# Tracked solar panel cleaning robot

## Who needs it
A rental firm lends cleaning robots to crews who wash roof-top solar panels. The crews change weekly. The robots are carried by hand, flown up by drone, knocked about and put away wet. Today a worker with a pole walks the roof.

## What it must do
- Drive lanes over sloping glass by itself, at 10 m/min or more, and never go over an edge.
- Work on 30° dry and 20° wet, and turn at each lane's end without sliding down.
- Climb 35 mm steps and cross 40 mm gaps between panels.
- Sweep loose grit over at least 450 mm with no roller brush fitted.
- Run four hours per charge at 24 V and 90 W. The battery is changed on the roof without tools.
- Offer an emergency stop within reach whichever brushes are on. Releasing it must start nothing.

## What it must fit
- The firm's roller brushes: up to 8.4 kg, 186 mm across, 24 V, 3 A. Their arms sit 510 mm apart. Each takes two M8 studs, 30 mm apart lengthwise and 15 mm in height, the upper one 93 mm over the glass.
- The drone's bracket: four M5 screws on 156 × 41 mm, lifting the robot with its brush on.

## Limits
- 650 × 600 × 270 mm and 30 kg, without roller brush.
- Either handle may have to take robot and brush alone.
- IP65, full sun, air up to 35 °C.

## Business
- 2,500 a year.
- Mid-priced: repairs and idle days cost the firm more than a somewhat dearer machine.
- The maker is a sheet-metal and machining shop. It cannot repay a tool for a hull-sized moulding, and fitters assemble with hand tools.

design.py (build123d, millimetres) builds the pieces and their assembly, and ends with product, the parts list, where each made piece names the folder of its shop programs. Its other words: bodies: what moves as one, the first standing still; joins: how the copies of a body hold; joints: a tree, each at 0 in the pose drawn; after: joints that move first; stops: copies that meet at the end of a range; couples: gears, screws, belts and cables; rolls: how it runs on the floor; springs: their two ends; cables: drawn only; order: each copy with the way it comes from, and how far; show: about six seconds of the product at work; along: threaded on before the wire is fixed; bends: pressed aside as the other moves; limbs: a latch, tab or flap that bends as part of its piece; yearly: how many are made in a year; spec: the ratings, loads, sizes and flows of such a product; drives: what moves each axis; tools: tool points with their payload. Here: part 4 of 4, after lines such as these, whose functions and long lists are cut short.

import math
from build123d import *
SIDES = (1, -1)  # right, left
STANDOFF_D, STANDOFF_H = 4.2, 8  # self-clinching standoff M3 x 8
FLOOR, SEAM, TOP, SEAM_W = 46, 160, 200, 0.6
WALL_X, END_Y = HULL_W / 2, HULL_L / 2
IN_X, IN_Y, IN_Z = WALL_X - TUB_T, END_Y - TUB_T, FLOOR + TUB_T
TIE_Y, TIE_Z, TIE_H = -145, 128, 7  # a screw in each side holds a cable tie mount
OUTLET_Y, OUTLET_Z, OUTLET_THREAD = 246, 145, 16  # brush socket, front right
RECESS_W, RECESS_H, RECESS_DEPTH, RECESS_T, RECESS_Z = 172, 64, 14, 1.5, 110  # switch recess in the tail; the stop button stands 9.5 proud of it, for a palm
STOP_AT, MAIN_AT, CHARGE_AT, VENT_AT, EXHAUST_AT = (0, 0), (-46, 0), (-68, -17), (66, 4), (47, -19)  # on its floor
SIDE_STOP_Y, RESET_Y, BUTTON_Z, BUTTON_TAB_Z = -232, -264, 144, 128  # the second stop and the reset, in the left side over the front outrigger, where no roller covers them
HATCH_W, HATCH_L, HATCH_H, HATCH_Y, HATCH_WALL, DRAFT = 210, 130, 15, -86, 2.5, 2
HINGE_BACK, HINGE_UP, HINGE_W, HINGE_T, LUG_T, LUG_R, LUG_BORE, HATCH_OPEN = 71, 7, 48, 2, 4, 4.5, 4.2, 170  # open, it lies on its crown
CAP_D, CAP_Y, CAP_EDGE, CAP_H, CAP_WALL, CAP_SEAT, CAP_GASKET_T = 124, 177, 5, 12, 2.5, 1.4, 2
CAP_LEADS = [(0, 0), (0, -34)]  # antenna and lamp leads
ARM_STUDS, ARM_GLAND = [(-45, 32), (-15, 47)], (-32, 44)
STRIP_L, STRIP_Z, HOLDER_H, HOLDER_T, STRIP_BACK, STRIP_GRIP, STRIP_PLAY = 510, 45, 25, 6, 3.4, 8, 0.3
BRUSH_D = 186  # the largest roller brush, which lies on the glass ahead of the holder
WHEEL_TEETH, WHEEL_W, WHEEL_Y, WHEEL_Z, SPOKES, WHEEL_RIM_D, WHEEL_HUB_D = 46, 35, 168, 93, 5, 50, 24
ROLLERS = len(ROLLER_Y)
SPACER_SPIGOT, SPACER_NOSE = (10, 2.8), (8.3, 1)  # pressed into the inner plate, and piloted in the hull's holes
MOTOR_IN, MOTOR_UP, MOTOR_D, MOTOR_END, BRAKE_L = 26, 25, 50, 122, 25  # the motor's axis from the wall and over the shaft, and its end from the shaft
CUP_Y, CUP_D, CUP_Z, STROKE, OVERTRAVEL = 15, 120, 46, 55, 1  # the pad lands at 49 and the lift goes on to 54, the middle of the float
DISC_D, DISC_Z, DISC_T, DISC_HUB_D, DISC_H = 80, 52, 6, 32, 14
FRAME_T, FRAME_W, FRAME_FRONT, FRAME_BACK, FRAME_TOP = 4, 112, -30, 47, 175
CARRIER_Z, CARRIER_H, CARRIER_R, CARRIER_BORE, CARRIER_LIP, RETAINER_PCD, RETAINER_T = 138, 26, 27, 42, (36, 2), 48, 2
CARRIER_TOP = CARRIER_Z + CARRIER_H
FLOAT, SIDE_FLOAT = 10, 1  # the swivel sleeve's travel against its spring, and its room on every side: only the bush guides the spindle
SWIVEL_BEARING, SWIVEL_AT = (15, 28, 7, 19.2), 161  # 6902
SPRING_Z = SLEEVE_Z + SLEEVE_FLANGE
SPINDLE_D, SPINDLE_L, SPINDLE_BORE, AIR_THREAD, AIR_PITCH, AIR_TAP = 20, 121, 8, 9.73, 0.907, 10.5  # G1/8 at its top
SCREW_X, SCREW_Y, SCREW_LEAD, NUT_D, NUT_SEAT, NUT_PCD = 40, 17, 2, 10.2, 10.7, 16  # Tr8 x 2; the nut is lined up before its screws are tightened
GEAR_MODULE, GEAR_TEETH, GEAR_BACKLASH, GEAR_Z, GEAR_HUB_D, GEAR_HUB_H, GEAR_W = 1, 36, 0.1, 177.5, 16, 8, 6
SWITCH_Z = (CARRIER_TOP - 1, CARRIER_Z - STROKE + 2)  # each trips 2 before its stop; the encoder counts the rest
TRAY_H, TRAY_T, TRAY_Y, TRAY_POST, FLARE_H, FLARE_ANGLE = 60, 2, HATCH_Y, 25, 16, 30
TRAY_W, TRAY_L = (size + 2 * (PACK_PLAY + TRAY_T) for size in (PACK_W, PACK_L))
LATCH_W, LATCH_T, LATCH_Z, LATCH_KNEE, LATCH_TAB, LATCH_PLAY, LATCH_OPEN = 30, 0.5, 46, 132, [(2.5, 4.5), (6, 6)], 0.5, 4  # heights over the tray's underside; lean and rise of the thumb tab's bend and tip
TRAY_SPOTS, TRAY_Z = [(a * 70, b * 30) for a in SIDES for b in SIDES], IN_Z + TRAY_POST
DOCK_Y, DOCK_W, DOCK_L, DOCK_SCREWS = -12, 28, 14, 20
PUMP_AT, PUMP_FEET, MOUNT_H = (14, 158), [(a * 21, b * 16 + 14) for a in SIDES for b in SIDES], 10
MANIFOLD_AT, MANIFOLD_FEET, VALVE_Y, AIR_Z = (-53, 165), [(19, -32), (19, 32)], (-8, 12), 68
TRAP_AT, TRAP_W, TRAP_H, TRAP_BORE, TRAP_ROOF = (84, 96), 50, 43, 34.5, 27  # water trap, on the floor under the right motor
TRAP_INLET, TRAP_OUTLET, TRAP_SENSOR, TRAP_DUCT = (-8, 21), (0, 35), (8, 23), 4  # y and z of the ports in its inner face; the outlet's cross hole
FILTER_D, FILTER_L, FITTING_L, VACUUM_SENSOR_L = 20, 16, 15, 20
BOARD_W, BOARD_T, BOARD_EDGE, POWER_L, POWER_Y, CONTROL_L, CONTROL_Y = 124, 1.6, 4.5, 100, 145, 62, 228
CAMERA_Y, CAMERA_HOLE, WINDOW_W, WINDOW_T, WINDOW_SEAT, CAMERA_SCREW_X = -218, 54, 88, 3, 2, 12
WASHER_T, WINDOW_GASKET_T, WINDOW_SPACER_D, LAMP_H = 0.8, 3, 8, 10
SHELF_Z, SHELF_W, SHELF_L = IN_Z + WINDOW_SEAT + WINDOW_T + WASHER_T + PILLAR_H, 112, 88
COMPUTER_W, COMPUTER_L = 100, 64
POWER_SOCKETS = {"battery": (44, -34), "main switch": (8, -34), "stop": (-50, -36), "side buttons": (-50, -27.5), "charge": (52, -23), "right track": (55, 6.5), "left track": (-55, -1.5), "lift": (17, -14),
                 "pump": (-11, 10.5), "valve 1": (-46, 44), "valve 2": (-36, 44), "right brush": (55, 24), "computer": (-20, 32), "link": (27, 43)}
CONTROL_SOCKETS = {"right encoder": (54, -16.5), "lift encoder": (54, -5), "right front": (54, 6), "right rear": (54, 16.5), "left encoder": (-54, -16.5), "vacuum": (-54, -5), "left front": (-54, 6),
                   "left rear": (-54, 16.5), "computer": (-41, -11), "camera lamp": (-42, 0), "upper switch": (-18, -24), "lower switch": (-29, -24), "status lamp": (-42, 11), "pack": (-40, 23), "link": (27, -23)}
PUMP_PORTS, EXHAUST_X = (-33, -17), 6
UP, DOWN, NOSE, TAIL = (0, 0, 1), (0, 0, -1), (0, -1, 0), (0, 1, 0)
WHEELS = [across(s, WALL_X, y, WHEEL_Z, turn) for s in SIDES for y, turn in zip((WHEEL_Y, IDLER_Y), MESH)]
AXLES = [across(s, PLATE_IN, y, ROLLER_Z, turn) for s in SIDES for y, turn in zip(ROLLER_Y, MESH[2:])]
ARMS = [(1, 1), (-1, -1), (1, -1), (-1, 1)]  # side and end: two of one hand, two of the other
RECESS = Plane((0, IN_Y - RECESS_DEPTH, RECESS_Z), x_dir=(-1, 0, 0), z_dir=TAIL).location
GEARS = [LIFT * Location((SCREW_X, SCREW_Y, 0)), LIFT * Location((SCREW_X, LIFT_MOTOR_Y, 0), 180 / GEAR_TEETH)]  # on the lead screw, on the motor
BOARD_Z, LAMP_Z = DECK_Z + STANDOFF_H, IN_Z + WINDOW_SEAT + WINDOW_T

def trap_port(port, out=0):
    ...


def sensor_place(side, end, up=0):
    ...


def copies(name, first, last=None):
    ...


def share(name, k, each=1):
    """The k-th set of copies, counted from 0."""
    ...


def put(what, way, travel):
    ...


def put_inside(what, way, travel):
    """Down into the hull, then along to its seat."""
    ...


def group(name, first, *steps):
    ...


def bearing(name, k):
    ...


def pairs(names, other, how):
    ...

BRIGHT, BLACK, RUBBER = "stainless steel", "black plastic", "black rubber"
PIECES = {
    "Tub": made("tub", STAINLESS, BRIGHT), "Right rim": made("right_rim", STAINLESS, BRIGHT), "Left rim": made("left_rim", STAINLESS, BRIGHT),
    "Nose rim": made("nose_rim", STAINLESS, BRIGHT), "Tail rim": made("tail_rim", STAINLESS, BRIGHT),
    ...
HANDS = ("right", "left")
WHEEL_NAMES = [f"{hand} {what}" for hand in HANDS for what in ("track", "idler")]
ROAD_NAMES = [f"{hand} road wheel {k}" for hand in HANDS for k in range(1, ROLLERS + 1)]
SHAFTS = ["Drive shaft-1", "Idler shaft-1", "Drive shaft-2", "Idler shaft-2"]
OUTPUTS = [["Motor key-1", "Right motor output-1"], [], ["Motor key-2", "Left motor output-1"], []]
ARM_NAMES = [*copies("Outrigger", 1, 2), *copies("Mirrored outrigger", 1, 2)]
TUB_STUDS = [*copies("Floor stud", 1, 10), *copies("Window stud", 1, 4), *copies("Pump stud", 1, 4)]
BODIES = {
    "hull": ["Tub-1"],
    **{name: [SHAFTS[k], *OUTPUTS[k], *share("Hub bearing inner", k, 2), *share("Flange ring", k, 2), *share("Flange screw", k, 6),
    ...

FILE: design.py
JOINS = [
    *pairs(["Right rim-1", "Left rim-1", "Nose rim-1", "Tail rim-1"], "Tub-1", "weld"),  # one tight laser seam all round the tub's edge, over gaps of 0.1 at most
    *[join for rim in ("Nose rim-1", "Tail rim-1") for join in pairs(["Right rim-1", "Left rim-1"], rim, "weld")],  # and on up the four corners, to the seal
    *pairs(copies("Tension stop", 1, 2), "Tub-1", "weld"), *pairs(copies("Hinge bracket", 1, 2), "Cover-1", "weld"),  # spot welds
    *pairs(copies("Lifting socket", 1, 4), "Lifting doubler-1", "weld"),  # ring projection welds
    ["Lifting doubler-1", "Cover-1", "weld"],  # laser lap seams along its edge, and a tight ring round each socket
    *pairs(["Cup well-1", "Switch recess-1"], "Tub-1", "weld"),  # TIG, all round
    *pairs([*TUB_STUDS, *copies("Beam clinch nut", 1, 8), *copies("Nose clinch nut", 1, 2)], "Tub-1", "press"),
    *[join for k, rim in enumerate(("Right rim-1", "Left rim-1")) for join in (*pairs(share("Rim rivet nut", k, 3), rim, "stake"), *pairs(share("Wire saddle", k, 3), rim, "glue"))],
    *[join for k in range(4) for join in (*pairs(share("Hub bearing inner", k, 2), SHAFTS[k], "press"), [f"Hub seal-{k + 1}", f"Hub housing-{k + 1}", "press"],
                                          [f"Seal sleeve-{k + 1}", SHAFTS[k], "glue"])],
    *[join for k in range(2) for join in pairs(share("Brush stud", k, 2), f"End plate-{k + 1}", "press")],
    *[join for k in range(2 * ROLLERS) for join in pairs(share("Road bearing outer", k, 2), f"Road wheel-{k + 1}", "press")],
    *[join for k in range(2) for join in pairs(share("Beam spacer", k, 4), f"Inner track plate-{k + 1}", "press")], *pairs(copies("Latch stud", 1, 2), "Battery tray-1", "press"),
    *pairs(copies("Strip pin", 1, 2), "Strip holder-1", "press"), ["Grip-1", "Handle bail-1", "overmould"], ["Grip-2", "Handle bail-2", "overmould"], ["Suction cup-1", "Cup disc-1", "overmould"],
    *pairs(["Guide bush-1", "Wiper-1"], "Spindle guide-1", "press"), ["Swivel bearing inner-1", "Spindle-1", "press"], ["Drain valve-1", "Trap plug-1", "press"],
    ["Screw bearing outer-1", "Lift frame-1", "press"], ["Screw bearing outer-2", "Lift head-1", "press"],
    *pairs(copies("Standoff", 1, 12), "Board deck-1", "press"), *pairs(copies("Standoff", 13, 16), "Camera shelf-1", "press"),
    *pairs(["Hatch gasket-1", "Sealing tape-1", "Antenna-1", "Status lamp-1"], "Cover-1", "glue"), ["Camera lamp-1", "Window-1", "glue"], ["Diffuser-1", "Cap-1", "glue"],
]
JOINTS = [
    *[{"name": name, "type": "hinge", "on": "hull", "moves": name, "at": list(place.position), "axis": [1, 0, 0]} for name, place in zip(WHEEL_NAMES + ROAD_NAMES, WHEELS + AXLES)],
    {"name": "cup lift", "type": "slide", "on": "hull", "moves": "carrier", "at": [0, CUP_Y, CARRIER_Z], "axis": [0, 0, -1], "range": [-OVERTRAVEL, STROKE]},
    {"name": "cup float", "type": "slide", "on": "carrier", "moves": "sleeve", "at": [0, CUP_Y, SPRING_Z], "axis": [0, 0, 1], "range": [0, FLOAT], "after": {"cup lift": CUP_Z}},
    {"name": "cup swivel", "type": "hinge", "on": "sleeve", "moves": "cup", "at": [0, CUP_Y, SWIVEL_AT], "axis": [0, 0, 1]},
    *[{"name": name, "type": "hinge", "on": "hull", "moves": name, "at": list((place * Pos(Z=GEAR_Z)).position), "axis": [0, 0, 1]} for name, place in zip(("lead screw", "lift motor"), GEARS)],
    {"name": "hatch", "type": "hinge", "on": "hull", "moves": "hatch", "at": [0, HATCH_Y + HINGE_BACK, TOP + HINGE_UP], "axis": [-1, 0, 0], "range": [0, HATCH_OPEN], "holds_by": ["Catch spring-1", "Cover-1"]},
    {"name": "battery", "type": "slide", "on": "hull", "moves": "battery", "at": [0, TRAY_Y, TRAY_Z], "axis": [0, 0, 1], "range": [0, 140], "comes_out": True, "holds_by": "hand",
     "after": {"hatch": HATCH_OPEN, "battery latch": LATCH_OPEN}},
]
COUPLES = [
    *[{"follows": f"{hand} idler", "drive": f"{hand} track", "between": [f"Wheel-{2 * k + 2}", f"Wheel-{2 * k + 1}"], "belt": f"Track belt-{k + 1}"} for k, hand in enumerate(HANDS)],
    *[{"follows": name, "drive": f"{HANDS[k // ROLLERS]} track", "between": [f"Road wheel-{k + 1}", f"Wheel-{k // ROLLERS * 2 + 1}"], "belt": f"Track belt-{k // ROLLERS + 1}"} for k, name in enumerate(ROAD_NAMES)],
    # The motor turns the gears, and the screw moves the lift; they are listed from the lift backward
    {"follows": "lead screw", "drive": "cup lift", "ratio": 360 / SCREW_LEAD, "between": ["Lead screw-1", "Lead nut-1"], "unit": True},
    {"follows": "lift motor", "drive": "lead screw", "ratio": -1, "between": ["Lift gear-2", "Lift gear-1"]},
]


def track_steps(k, s):
    """Everything that goes on one side of the hull. With the road wheel frame unbolted and the idler slack, the belt lifts over the flanges."""
    out, inward, hand, steps = (s, 0, 0), (-s, 0, 0), HANDS[k], []
    for n in (2 * k, 2 * k + 1):
        steps += [group(f"hub {n + 1}", [SHAFTS[n]], put(bearing("Hub", 2 * n + 1), inward, 50), put(bearing("Hub", 2 * n + 2), out, 60), put(share("Hub housing", n), out, 75),
                        put(share("Hub circlip", n), inward, 45), put(share("Seal sleeve", n), out, 50), put(share("Hub seal", n), out, 50), put(share("Hub O-ring", n), inward, 55),
                        put([*share("Wheel key", n), *OUTPUTS[n][:1]], Plane(WHEELS[n]).x_dir, 40)),
                  put([f"@hub {n + 1}"], out, 50)]
    steps += [put_inside([f"{hand.title()} track motor-1", f"{hand.title()} motor output-1"], inward, 42),
              group(f"{hand} tensioner", share("Tension plate", k), put(share("Jack nut", k), NOSE, 70), put(share("Jack screw", k), NOSE, 70)),
              put_inside([f"@{hand} tensioner"], inward, 12), put(share("Hub washer", k, 8), out, 70), put(share("Hub screw", k, 8), out, 70)]
    for n in (2 * k, 2 * k + 1):
        rings = [step for j, way in ((2 * n, inward), (2 * n + 1, out)) for step in (put(share("Flange ring", j), way, 10), put(share("Flange screw", j, 3), way, 15))]
        steps += [group(f"wheel {n + 1}", share("Wheel", n), *rings), put([f"@wheel {n + 1}"], out, 65)]
    steps += [put(share("Wheel washer", k, 2), out, 25), put(share("Wheel screw", k, 2), out, 35),
              {"put": share("Track belt", k), "in_place": "wound"}]  # an endless belt, looped slack over both wheels
    axles = range(ROLLERS * k, ROLLERS * (k + 1))
    for n in axles:
        steps.append(group(f"road wheel {n + 1}", share("Road wheel", n), put(bearing("Road", 2 * n + 1), inward, 15), put(bearing("Road", 2 * n + 2), out, 15), put(share("Road axle", n), out, 45),
                           put(share("Axle bush", 2 * n), inward, 10), put(share("Axle bush", 2 * n + 1), out, 10)))
    return steps + [
        group(f"{hand} frame", share("Inner track plate", k), put(share("Beam spacer", k, 4), inward, 10), *[put([f"@road wheel {n + 1}"], out, 50) for n in axles], put(share("Inner axle screw", k, ROLLERS), inward, 20),
              put(share("Track beam", k, 2), out, 50), put(share("Beam cap", k, 2), out, 20), put(share("Outer track plate", k), out, 20), put(share("Tie bolt", k, 2), out, 65),
              put(share("Tie nut", k, 2), inward, 20), put([*share("Outer axle screw", k, ROLLERS - 1), *share("Axle stud", k)], out, 30), put(share("Axle nut", k), out, 20)),
        {"put": [f"@{hand} frame"], "path": [[s * (SPACER_NOSE[1] + 0.2), 0, 0], [0, 1, 7], [s * 95, 0, 0]]}, put(share("Beam bolt", k, 4), out, 95)]


def outrigger_steps(k, s, end):
    out, inward = (s, 0, 0), (-s, 0, 0)
    cleaner = [put(share("Track cleaner", SIDES.index(s)), TAIL, 30), put(share("Cleaner screw", SIDES.index(s), 2), TAIL, 30)] if end < 0 else []
    plate = [put(share("Tail plate", k // 3), out, 20)] if end > 0 else [
        group(f"end plate {k}", share("End plate", k - 1), put(share("Brush stud", k - 1, 2), inward, 30)), put([f"@end plate {k}"], out, 20)]
    return [put(share("Gland", k), out, 100), put_inside(share("Gland nut", k), inward, 15),
            group(f"outrigger {k + 1}", [ARM_NAMES[k]], put(share("Edge sensor", k), DOWN, 60), {"put": share("Sensor nut", k), "path": [[0, 0, 36], [s * 50, 0, 0]]}, *cleaner),
            put([f"@outrigger {k + 1}"], out, 150), put_inside(share("Outrigger washer", k, 3), inward, 20), put_inside(share("Outrigger screw", k, 3), inward, 20),
            *plate, put(share("End plate screw", k, 3), out, 45)]


def handle_steps(k, s):
    out, inward = (s, 0, 0), (-s, 0, 0)
    return [group(f"handle {k + 1}", share("Handle bail", k), put(share("Grip", k), UP, 40), put(share("Handle collar nut", k, 2), inward, 27)), put([f"@handle {k + 1}"], out, 180),
            put_inside(share("Handle washer", k, 2), inward, 18), put_inside(share("Handle nut", k, 2), inward, 18)]


ORDER = [  # studs and clinch nuts are pressed into the flat blank before it is folded, and grips and cup are moulded on
    {"put": ["Tub-1"]}, put(TUB_STUDS, DOWN, 25), put_inside(copies("Nose clinch nut", 1, 2), TAIL, 10),
    *[put_inside(share("Beam clinch nut", k, 4), (-s, 0, 0), 10) for k, s in enumerate(SIDES)],
    put(["Cup well-1"], UP, 130), put_inside(["Switch recess-1"], NOSE, 10), put(["Right rim-1", "Left rim-1"], UP, 40), put(["Nose rim-1", "Tail rim-1"], UP, 50),
    *[step for k, s in enumerate(SIDES) for step in (put_inside(share("Tension stop", k), (-s, 0, 0), 10), put(share("Rim rivet nut", k, 3), (s, 0, 0), 20))],
    *[step for k, s in enumerate(SIDES) for step in handle_steps(k, s)],
    *[step for k, (s, end) in enumerate(ARMS) for step in outrigger_steps(k, s, end)],
    group("trap", ["Trap body-1"], put(["Vacuum sensor-1"], (-1, 0, 0), 15), put(copies("Hose fitting", 1, 2), (-1, 0, 0), 30)), {"put": ["@trap"], "path": [[0, 0, 30], [-20, 0, 0], [0, 0, 170]]}, put(copies("Trap screw", 1, 4), DOWN, 20),
    group("plug", ["Trap plug-1"], put(["Drain valve-1"], DOWN, 15), put(["Trap O-ring-1"], UP, 20)), put(["Filter-1"], DOWN, 45), put(["@plug"], DOWN, 25),
    *[step for k, s in enumerate(SIDES) for step in track_steps(k, s)],
    *[step for k, s in enumerate(SIDES) for step in (put_inside(share("Tie mount", k), (-s, 0, 0), 18), put(share("Tie mount screw", k), (s, 0, 0), 15))],
    put(["Brush socket-1"], (1, 0, 0), 185), put_inside(["Socket nut-1"], (-1, 0, 0), 22),
    group("strip", ["Strip holder-1"], put(["Strip brush-1"], (1, 0, 0), STRIP_L + 10), put(copies("Strip pin", 1, 2), NOSE, 10)), put(["@strip"], NOSE, 20), put(copies("Strip screw", 1, 2), NOSE, 20),
    put(["Stop button-1", "Main switch-1", "Charge socket-1", "Vent-1", "Silencer-1"], TAIL, 75), put_inside([*copies("Switch nut", 1, 2), *copies("Panel nut", 1, 3)], NOSE, 38),
    put(["Stop button-2", "Reset button-1"], (-1, 0, 0), 190), put_inside(["Switch nut-3", "Panel nut-4"], (1, 0, 0), 38),
    group("guide", ["Spindle guide-1"], put(["Guide bush-1"], DOWN, 40), put(["Wiper-1"], DOWN, 10)),
    group("swivel", ["Swivel sleeve-1"], put(bearing("Swivel", 1), DOWN, 35), put(["Sleeve circlip-1"], DOWN, 30), put(["Spindle-1"], DOWN, 40), put(["Spindle circlip-1"], UP, 10)),
    group("carrier", ["Carrier-1"], put(["@swivel"], UP, 115), put(["Float spring-1"], UP, 40), put(["Retainer-1"], UP, 15), put(copies("Retainer screw", 1, 3), UP, 15),
          put(["Elbow stem-1", "Elbow body-1"], UP, 15), put(["Lead screw-1", "Lead nut-1"], UP, 120), put(copies("Lead nut screw", 1, 2), UP, 45)),
    group("lift head", ["Lift head-1"], put(bearing("Screw", 2), DOWN, 35), put(["Lift motor-1", "Lift motor shaft-1"], DOWN, 55), put(copies("Lift motor screw", 1, 4), UP, 30)),
    group("lift", ["Lift frame-1"], put(["Shim ring-1"], UP, 110), put(bearing("Screw", 1), UP, 110), put(["Rail-1"], NOSE, 90), put(copies("Rail screw", 1, 4), NOSE, 90), put(["Carriage-1"], UP, 50),  # built and tried on the bench
          put(copies("Lift switch", 1, 2), TAIL, 25), put(copies("Lift switch nut", 1, 2), TAIL, 25), put(["@guide"], UP, 120), put(copies("Frame screw", 1, 2), DOWN, 20),
          put(["@carrier"], UP, 130), put(copies("Carrier screw", 1, 4), NOSE, 80), put(["@lift head"], UP, 110), put(copies("Head screw", 1, 2), TAIL, 30),
          *[step for k in range(2) for step in (put(share("Lift gear", k), UP, 30), put(share("Gear set screw", k), Plane(GEARS[k]).x_dir, 25))]),
    put(["@lift"], UP, 180), put(copies("Guide screw", 1, 4), DOWN, 90),
    group("cup", ["Cup disc-1"], put(["Suction cup-1"], DOWN, 20), put(["Cup O-ring-1"], UP, 10)), put(["@cup"], DOWN, 80), put(["Cup screw-1"], DOWN, 80),
    put(copies("Pump mount", 1, 4), UP, 195), put(["Vacuum pump-1"], UP, 190), put(copies("Pump nut", 1, 4), UP, 190),
    group("valves", ["Manifold-1"], put(copies("Valve", 1, 2), UP, 40), put(copies("Valve screw", 1, 4), UP, 40)),
    put(["@valves"], UP, 195), put(copies("Manifold nut", 1, 2), UP, 195),
    put(["Window gasket-1"], UP, 195), put(copies("Window spacer", 1, 4), UP, 195), put(["Window-1"], UP, 195), put(["Camera lamp-1", *copies("Window washer", 1, 4)], UP, 195),
    put([*copies("Pillar", 1, 8), *copies("Tray post", 1, 4)], UP, 195),
    group("camera", ["Camera shelf-1"], put(copies("Standoff", 13, 16), DOWN, 15), put(["Camera-1"], DOWN, 15), put(copies("Camera screw", 1, 2), UP, 20)),
    group("deck", ["Board deck-1"], put(copies("Standoff", 1, 12), DOWN, 15)), put(["@camera"], UP, 190), put(["@deck"], UP, 120), put(copies("Pillar screw", 1, 8), UP, 125),
    put(["Power board-1", "Control board-1", "Vision computer-1"], UP, 115), put(copies("Board screw", 1, 16), UP, 115),
    group("tray", ["Battery tray-1"], put(copies("Latch stud", 1, 2), NOSE, 15), put(["Battery latch-1"], TAIL, 20), put(copies("Latch nut", 1, 2), TAIL, 20),
          put(["Battery socket-1"], DOWN, 25), put(copies("Battery socket screw", 1, 2), UP, 130)),
    put(["@tray"], UP, 190), put(copies("Tray screw", 1, 4), UP, 175),
    put(["Battery-1"], UP, 170), *[put_inside(share("Wire saddle", k, 3), (-s, 0, 0), 3) for k, s in enumerate(SIDES)],
    group("cap", ["Cap-1"], put(["Diffuser-1"], DOWN, 15)),
    group("hatch", ["Hatch-1"], put(["Catch spring-1"], DOWN, 15), put(copies("Catch screw", 1, 3), DOWN, 30)),
    group("doubler", ["Lifting doubler-1"], put(copies("Lifting socket", 1, 4), DOWN, 15)),
    group("cover", ["Cover-1"], put(copies("Hinge bracket", 1, 2), UP, 10), put(["@doubler"], DOWN, 50), put(["Sealing tape-1"], DOWN, 50),
          put(["Hatch gasket-1", "Antenna-1", "Status lamp-1", "Cap gasket-1"], UP, 20),
          put(["@cap"], UP, 20), put(copies("Cap screw", 1, 3), DOWN, 50), put(["@hatch"], UP, 30), put(["Hinge screw-1"], (1, 0, 0), 105), put(["Hinge screw-2"], (-1, 0, 0), 105),
          *[put_inside(share("Hinge nut", k), (-s, 0, 0), 7) for k, s in enumerate(SIDES)]),
    put(["@cover"], UP, 85), *[put(share("Cover screw", k, 3), (s, 0, 0), 15) for k, s in enumerate(SIDES)],
]


def cable(d, finish, *corners):
    """A cable or hose in the hull, through corners that are rounded to over three diameters."""
    points = [Vector(corner) for corner in corners]
    ways = [(b - a).normalized() for a, b in zip(points, points[1:])]
    through = [(points[0], ways[0])]
    for corner, before, after in zip(points[1:], ways, ways[1:]):
        run = 3.4 * d * math.tan(math.radians(before.get_angle(after) / 2))
        through += [(corner - before * run, before), (corner + after * run, after)]
    through.append((points[-1], ways[-1]))
    return {"d": d, "finish": finish, "through": [["hull", [round(v, 2) for v in at], [round(v, 3) for v in way]] for at, way in through]}


def power(name, up_to):
    """A socket of the power board, and the corner over it where its cable turns off."""
    x, y = POWER_SOCKETS[name]
    return (x, POWER_Y + y, BOARD_Z + BOARD_T), (x, POWER_Y + y, up_to)


def control(name, up_to):
    x, y = CONTROL_SOCKETS[name]
    return (x, CONTROL_Y + y, BOARD_Z + BOARD_T), (x, CONTROL_Y + y, up_to)


def behind(spot, depth, before):
    """The straight run onto the terminals of a switch in the tail's recess."""
    x, y, z = (RECESS * Pos(*spot, RECESS_T - depth)).position
    return (x, y - before, z), (x, y, z)


def into_trap(port, out):
    """The straight run onto what stands out of a port of the water trap."""
    return trap_port(port, out + 15).position, trap_port(port, out).position


def edge_cable(side, end, *inside):
    """From an edge sensor through its outrigger and gland."""
    x, y, z = sensor_place(side, end, 36).position
    low = FLOOR + ARM_GLAND[1]
    return cable(3.5, SIGNAL, (x, y, z), (x, y, z + 13), (side * 190, y, z + 13), (side * 160, y, low), (side * 96, y, low), (side * 96, y - end * 24, low + 22), *inside)


# Rails
#   BAT 24 V from the 18 Ah pack, 25 A fuse; the charge socket joins it through a 7.5 A fuse.
#   VSW 24 V behind the main switch, damped and clamped against its switching surge: the 5 V converter and the next three rails.
#   VM 24 V behind a 30 A relay, precharged and read back; the drives' peaks add up to 13 A.
#   VAUX 24 V, 2 A fuse: pump (0.45 A), valves (0.09 A each) and the stop circuit. V24 24 V, 0.5 A fuse: edge sensors and lift switches.
#   5 V, 3 A from the TPS5430: vision computer and camera, encoders, vacuum sensor, output buffers, both lamps. 3.3 V, 0.1 A from it: microcontroller.
# Stop
#   Two buttons in series, in the tail and in the left side, so that one is free whichever brushes are on. Either cuts both brakes' coils and
#   a latching circuit, which feeds the VM relay's coil, frees the outputs to all drives and reports to the microcontroller.
#   Only the reset button latches it again, so releasing the stop starts nothing. VM that stays high shows a welded relay.
# Loads and inputs; no plug fits a socket of another kind of load
#   Track motors, 2.2 A rated, 3.7 A peak: one DRV8873 (10 A) each; their brakes, 0.2 A each to lift and 0.1 A, pulsed, to stay off: a MOSFET and diode; 4 x 1 mm2.
#   Lift motor, 0.9 A, 1.8 A peak: DRV8871, 2 x 0.33 mm2. The lead screw locks itself.
#   Brush socket, 3 A: a 5 A fuse, a 35 A MOSFET and a shunt, 2 x 1 mm2. Pump and valves: a MOSFET and diode each, 2 x 0.25 mm2.
#   Three encoders (4 cores), four edge sensors, two lift switches and the vacuum sensor (3 cores), two lamps and the pack's thermistor (2 cores): control board.
#   The six 24 V sensors reach the microcontroller through optocouplers.
#   Battery and main switch 2 x 2.5 mm2; tail stop 2 x 0.5 mm2; side stop and reset 3 x 0.5 mm2; charge socket 2 x 0.75 mm2; a 26-way ribbon between the boards.
#   The vision computer takes 5 V, a serial line from the control board, the camera's USB lead and the antenna's coax.
# Air, 6 mm hose: cup, spindle, rotary elbow, water trap with sensor and filter, manifold; the valves join that line to the pump's inlet (grip) or outlet (release),
#   and the pump's other port to the silencer outside the tail.
# Heat
#   The hull is sealed and has no fan, so the losses in it are kept low: 15 W in the electronics, 2.5 in the brakes, 10 to 19 in the gearmotors from 10 to 30 degrees.
#   In full sun at 35 C and almost no wind the pack would end its run at 55 to 60 C under bare steel, so the cover is white; the controller parks the robot before its thermistor passes that.
POWER, SUPPLY, SIGNAL, HOSE = "red plastic", RUBBER, "grey plastic", "blue plastic"
SOCKET_AT, COMPUTER_Z, MOTOR_X, MOTOR_Z = (DOCK_W / 2, TRAY_Y + DOCK_Y, TRAY_Z - 11), SHELF_Z + STANDOFF_H + 6, IN_X - MOTOR_IN, WHEEL_Z + MOTOR_UP
CUP_HOSE = cable(6, HOSE, (-66, -12, 104), (-66, -12, 81), (-66, TRAP_AT[1] + TRAP_INLET[0], 81), *into_trap(TRAP_INLET, FITTING_L))
CUP_HOSE["through"].insert(0, ["sleeve", [-20, CUP_Y, DISC_Z + SPINDLE_L + 14.5], [-1, 0, 0]])  # a free loop takes up the stroke
CABLES = [  # the whole harness lies inside, its long runs in the wire saddles
    cable(7, POWER, *power("battery", 176), (100, 111, 176), (100, SOCKET_AT[1], 176), (100, *SOCKET_AT[1:]), SOCKET_AT),
    cable(2.5, SIGNAL, *control("pack", 177), (-107, 251, 177), (-107, SOCKET_AT[1], 177), (-107, *SOCKET_AT[1:]), (-SOCKET_AT[0], *SOCKET_AT[1:])),
    cable(6, POWER, *power("main switch", 170), (46, 76, 170), *behind(MAIN_AT, 30, 161.5)),
    cable(4, POWER, *power("stop", 156), (-48, 80, 156), (-48, 80, RECESS_Z), (-48, 124, RECESS_Z), *behind(STOP_AT, 34, 40)),

    cable(4, POWER, *power("side buttons", 161), (-96.5, 112, 161), (-96.5, 82, 174), (-96.5, -160, 174), (-101, SIDE_STOP_Y, 174), (-101, SIDE_STOP_Y, BUTTON_Z + 10.5)),
    cable(3, POWER, (34 - WALL_X, SIDE_STOP_Y - 6, BUTTON_Z), (-73, SIDE_STOP_Y - 6, BUTTON_Z), (-73, RESET_Y, BUTTON_Z), (20 - WALL_X, RESET_Y, BUTTON_Z)),
    cable(4.5, POWER, *power("charge", 157), (68, 140, 157), (68, 226.5, 157), *behind(CHARGE_AT, 16, 25)),
    *[cable(6.5, SUPPLY, *power(f"{hand} track", 168), (s * 86, 56, 168), (s * 86, 56, MOTOR_Z + 24.3)) for hand, s in zip(HANDS, SIDES)],
    *[cable(3.5, SIGNAL, *control(f"{hand} encoder", 151), (s * 97, 170, 151), (s * 97, 11, 151), (s * 97, 11, MOTOR_Z + 20.4)) for hand, s in zip(HANDS, SIDES)],
    cable(3, SUPPLY, *power("lift", 156), (17, 88, 156), (66, 88, 156), (66, -7, 156), (66, -7, 98), (SCREW_X + 13.7, -7, 98)),
    cable(3, SIGNAL, *control("lift encoder", 163), (76, 185, 163), (76, 150, 150), (66, 80, 150), (66, -1, 150), (66, -1, 98), (SCREW_X + 13.7, -1, 98)),
    cable(3, SUPPLY, *power("pump", 166), (9, 91, 166), (9, 91, 106), (PUMP_AT[0], 180, 106), (PUMP_AT[0], 180, IN_Z + MOUNT_H + 30)),
    *[cable(2.5, SUPPLY, *power(f"valve {k + 1}", 150 + 4 * k), (-70, MANIFOLD_AT[1] + y, 150 + 4 * k), (-70, MANIFOLD_AT[1] + y, 102), (MANIFOLD_AT[0] - 4.5, MANIFOLD_AT[1] + y, 102)) for k, y in enumerate(VALVE_Y)],
    cable(2.5, SIGNAL, *control("vacuum", 146), (-72, 223, 146), (-72, 223, 117), (24, TRAP_AT[1] + TRAP_SENSOR[0], 117), *into_trap(TRAP_SENSOR, VACUUM_SENSOR_L)),
    cable(5, SUPPLY, *power("right brush", 186), (91, 169, 186), (91, -150, 186), (78, -200, 165), (78, -OUTLET_Y, OUTLET_Z), (WALL_X - 20, -OUTLET_Y, OUTLET_Z)),
    *[edge_cable(s, 1, (s * 96, 226, 146), *control(f"{hand} rear", 146)[::-1]) for hand, s in zip(HANDS, SIDES)],
    *[edge_cable(s, -1, (s * 100, -206, TIE_Z), (s * 109, -175, TIE_Z), (s * 109, -131, TIE_Z), (s * 109, -131, 185), (s * 109, 234, 185), *control(f"{hand} front", 185)[::-1]) for hand, s in zip(HANDS, SIDES)],
    cable(2.5, SIGNAL, *control("upper switch", 175), (0, 102, 175), (0, 90, SWITCH_Z[0]), (0, CUP_Y + FRAME_BACK + FRAME_T + 15, SWITCH_Z[0])),
    cable(2.5, SIGNAL, *control("lower switch", 180), (-8, 90, 180), (0, 90, SWITCH_Z[1]), (0, CUP_Y + FRAME_BACK + FRAME_T + 15, SWITCH_Z[1])),
    cable(4, POWER, *power("computer", 176), (-91, 145, 176), (-91, -170, 176), (-78, CAMERA_Y + 9.5, COMPUTER_Z), (-COMPUTER_W / 2, CAMERA_Y + 9.5, COMPUTER_Z)),
    cable(3, SIGNAL, *control("computer", 182), (-96, 185, 182), (-96, -175, 182), (-82, CAMERA_Y - 10.5, COMPUTER_Z), (-COMPUTER_W / 2, CAMERA_Y - 10.5, COMPUTER_Z)),
    cable(2.5, SUPPLY, *control("camera lamp", 177), (-102, 217, 177), (-102, -160, 177), (-102, -200, 135), (-70, CAMERA_Y, 115), (-70, CAMERA_Y, LAMP_Z + LAMP_H / 2), (-25, CAMERA_Y, LAMP_Z + LAMP_H / 2)),
    cable(2.5, SUPPLY, *control("status lamp", 188), (30, 250, 188), (40, 150, 188), (0, CAP_Y + CAP_LEADS[1][1], 188), (0, CAP_Y + CAP_LEADS[1][1], TOP)),  # slack, to lift the cover
    cable(2, SUPPLY, (0, CAP_Y, TOP), (0, CAP_Y, 192), (-80, 215, 192), (-91, 120, 187), (-91, -150, 187), (-28, CAMERA_Y + 26, 170), (-28, CAMERA_Y + 26, SHELF_Z + STANDOFF_H + BOARD_T)),
    cable(3.5, SUPPLY, (COMPUTER_W / 2, CAMERA_Y, COMPUTER_Z), (68, CAMERA_Y, COMPUTER_Z), (68, CAMERA_Y, SHELF_Z - 18), (17, CAMERA_Y, SHELF_Z - 18)),
    cable(1.2, SIGNAL, *power("link", 153), *control("link", 153)[::-1]),
    *[cable(6, HOSE, (PUMP_AT[0] - 25, PUMP_AT[1] + y, AIR_Z), (MANIFOLD_AT[0] + 20, PUMP_AT[1] + y, AIR_Z)) for y in PUMP_PORTS],
    cable(6, HOSE, *((MANIFOLD_AT[0] + EXHAUST_X, MANIFOLD_AT[1] + y, AIR_Z) for y in (48, 57.5)), *behind(EXHAUST_AT, 14.5, 9.5)),
    cable(6, HOSE, (MANIFOLD_AT[0], MANIFOLD_AT[1] - 48, AIR_Z), (MANIFOLD_AT[0], TRAP_AT[1], AIR_Z), *into_trap(TRAP_OUTLET, FITTING_L)),
    CUP_HOSE,
]
product = {
    "name": "Tracked solar panel cleaning robot",
    "yearly": 2500,  # ten a working day
    "pieces": PIECES, "bodies": BODIES, "joins": JOINS, "joints": JOINTS, "couples": COUPLES, "order": ORDER, "cables": CABLES,
    "stops": [{"joint": "cup lift", "at": STROKE, "between": ["Carrier-1", "Spindle guide-1"]}, {"joint": "cup lift", "at": -OVERTRAVEL, "between": ["Cup disc-1", "Spindle guide-1"]},
              {"joint": "cup float", "at": 0, "between": ["Swivel sleeve-1", "Carrier-1"]}, {"joint": "cup float", "at": FLOAT, "between": ["Swivel sleeve-1", "Retainer-1"]},
              {"joint": "hatch", "at": 0, "between": ["Hatch-1", "Cover-1"]}, {"joint": "hatch", "at": HATCH_OPEN, "between": ["Hatch-1", "Cover-1"]},
              {"joint": "battery", "at": 0, "between": ["Battery-1", "Battery tray-1"]}],
    "bends": [["Catch spring-1", "Cover-1"], ["Catch spring-1", "Hatch gasket-1"]],
    "limbs": [{"name": "battery latch", "of": "Battery latch-1", "box": [[-LATCH_W, -1, LATCH_Z + 4], [LATCH_W, 10, LATCH_KNEE + 10]], "at": [0, TRAY_Y + (TRAY_L + LATCH_T) / 2, TRAY_Z + LATCH_Z + 4], "axis": [-1, 0, 0], "range": [0, LATCH_OPEN],
               "after": {"hatch": HATCH_OPEN}}],
    "springs": [{"copy": "Float spring-1", "from": ["sleeve", [0, CUP_Y, SPRING_Z]], "to": ["carrier", [0, CUP_Y, CARRIER_TOP]]}],
    # Each brake holds 0.3 N m x 60 = 18 N m against the slope's 3.1.
    # Lift: 0.2 N m on a lead of 2 at 0.25 = 150 N, 15 mm/s. Cup: 790 N at 70 kPa, which holds 550 N along dry glass.
    # The lift needs no brake: its screw rises at 5 degrees and locks itself.
    "drives": [*[{"joint": f"{hand} track", "by": [f"{hand.title()} track motor-1", f"{hand.title()} motor output-1"], "rated": 6.1, "peak": 10, "speed": 300, "brake": True} for hand in HANDS],
               {"joint": "cup lift", "by": ["Lift motor-1", "Lift motor shaft-1"], "rated": 150, "peak": 300, "speed": 15}],
    "rolls": {"along": [0, -1, 0], "wheels": [["right track", "Wheel-1"], ["left track", "Wheel-3"]]},
    "tools": [{"on": "End plate-2", "at": [0, -END_Y - HOLDER_T - BRUSH_D / 2, BRUSH_D / 2], "payload_kg": 8.4}],  # the heaviest roller brush, which hangs on both front end plates
    "show": [{"move": {"roll": 300}, "seconds": 1.5}, {"move": {"cup lift": CUP_Z}, "seconds": 0.8}, {"move": {"cup lift": STROKE - 1, "cup float": STROKE - 1 - CUP_Z}, "seconds": 0.3},
             {"move": {"cup swivel": -90}, "seconds": 1.5}, {"move": {"cup lift": CUP_Z, "cup float": 0}, "seconds": 0.3}, {"move": {"cup lift": 0}, "seconds": 0.8}, {"move": {"roll": 500}, "seconds": 1}],
    "spec": {"size": [545, 580, 237], "grams": 26700, "volts": 24, "watts": 90, "ip": 65, "run_hours": 4,
             "loads": [{"on": "Grip-1", "newtons": 340, "way": [0, 0, 1]}, {"on": "Cup disc-1", "newtons": 320, "way": [1, 0, 0]},  # robot and brush in one hand; the slope's pull and the tracks' skid in a turn
                       {"on": "Lifting socket-1", "newtons": 630, "way": [0, 0, 1]}, {"on": "Lifting socket-2", "newtons": 460, "way": [0, 0, -1]}],  # under the drone, with the brush on
             # The cup's line is under vacuum
             "flows": [{"of": "air", "bar": 0.7, "in": [0, CUP_Y, DISC_Z + 1], "out": [-19, CUP_Y, DISC_Z + SPINDLE_L + 14.5], "bore": 3}]},
}
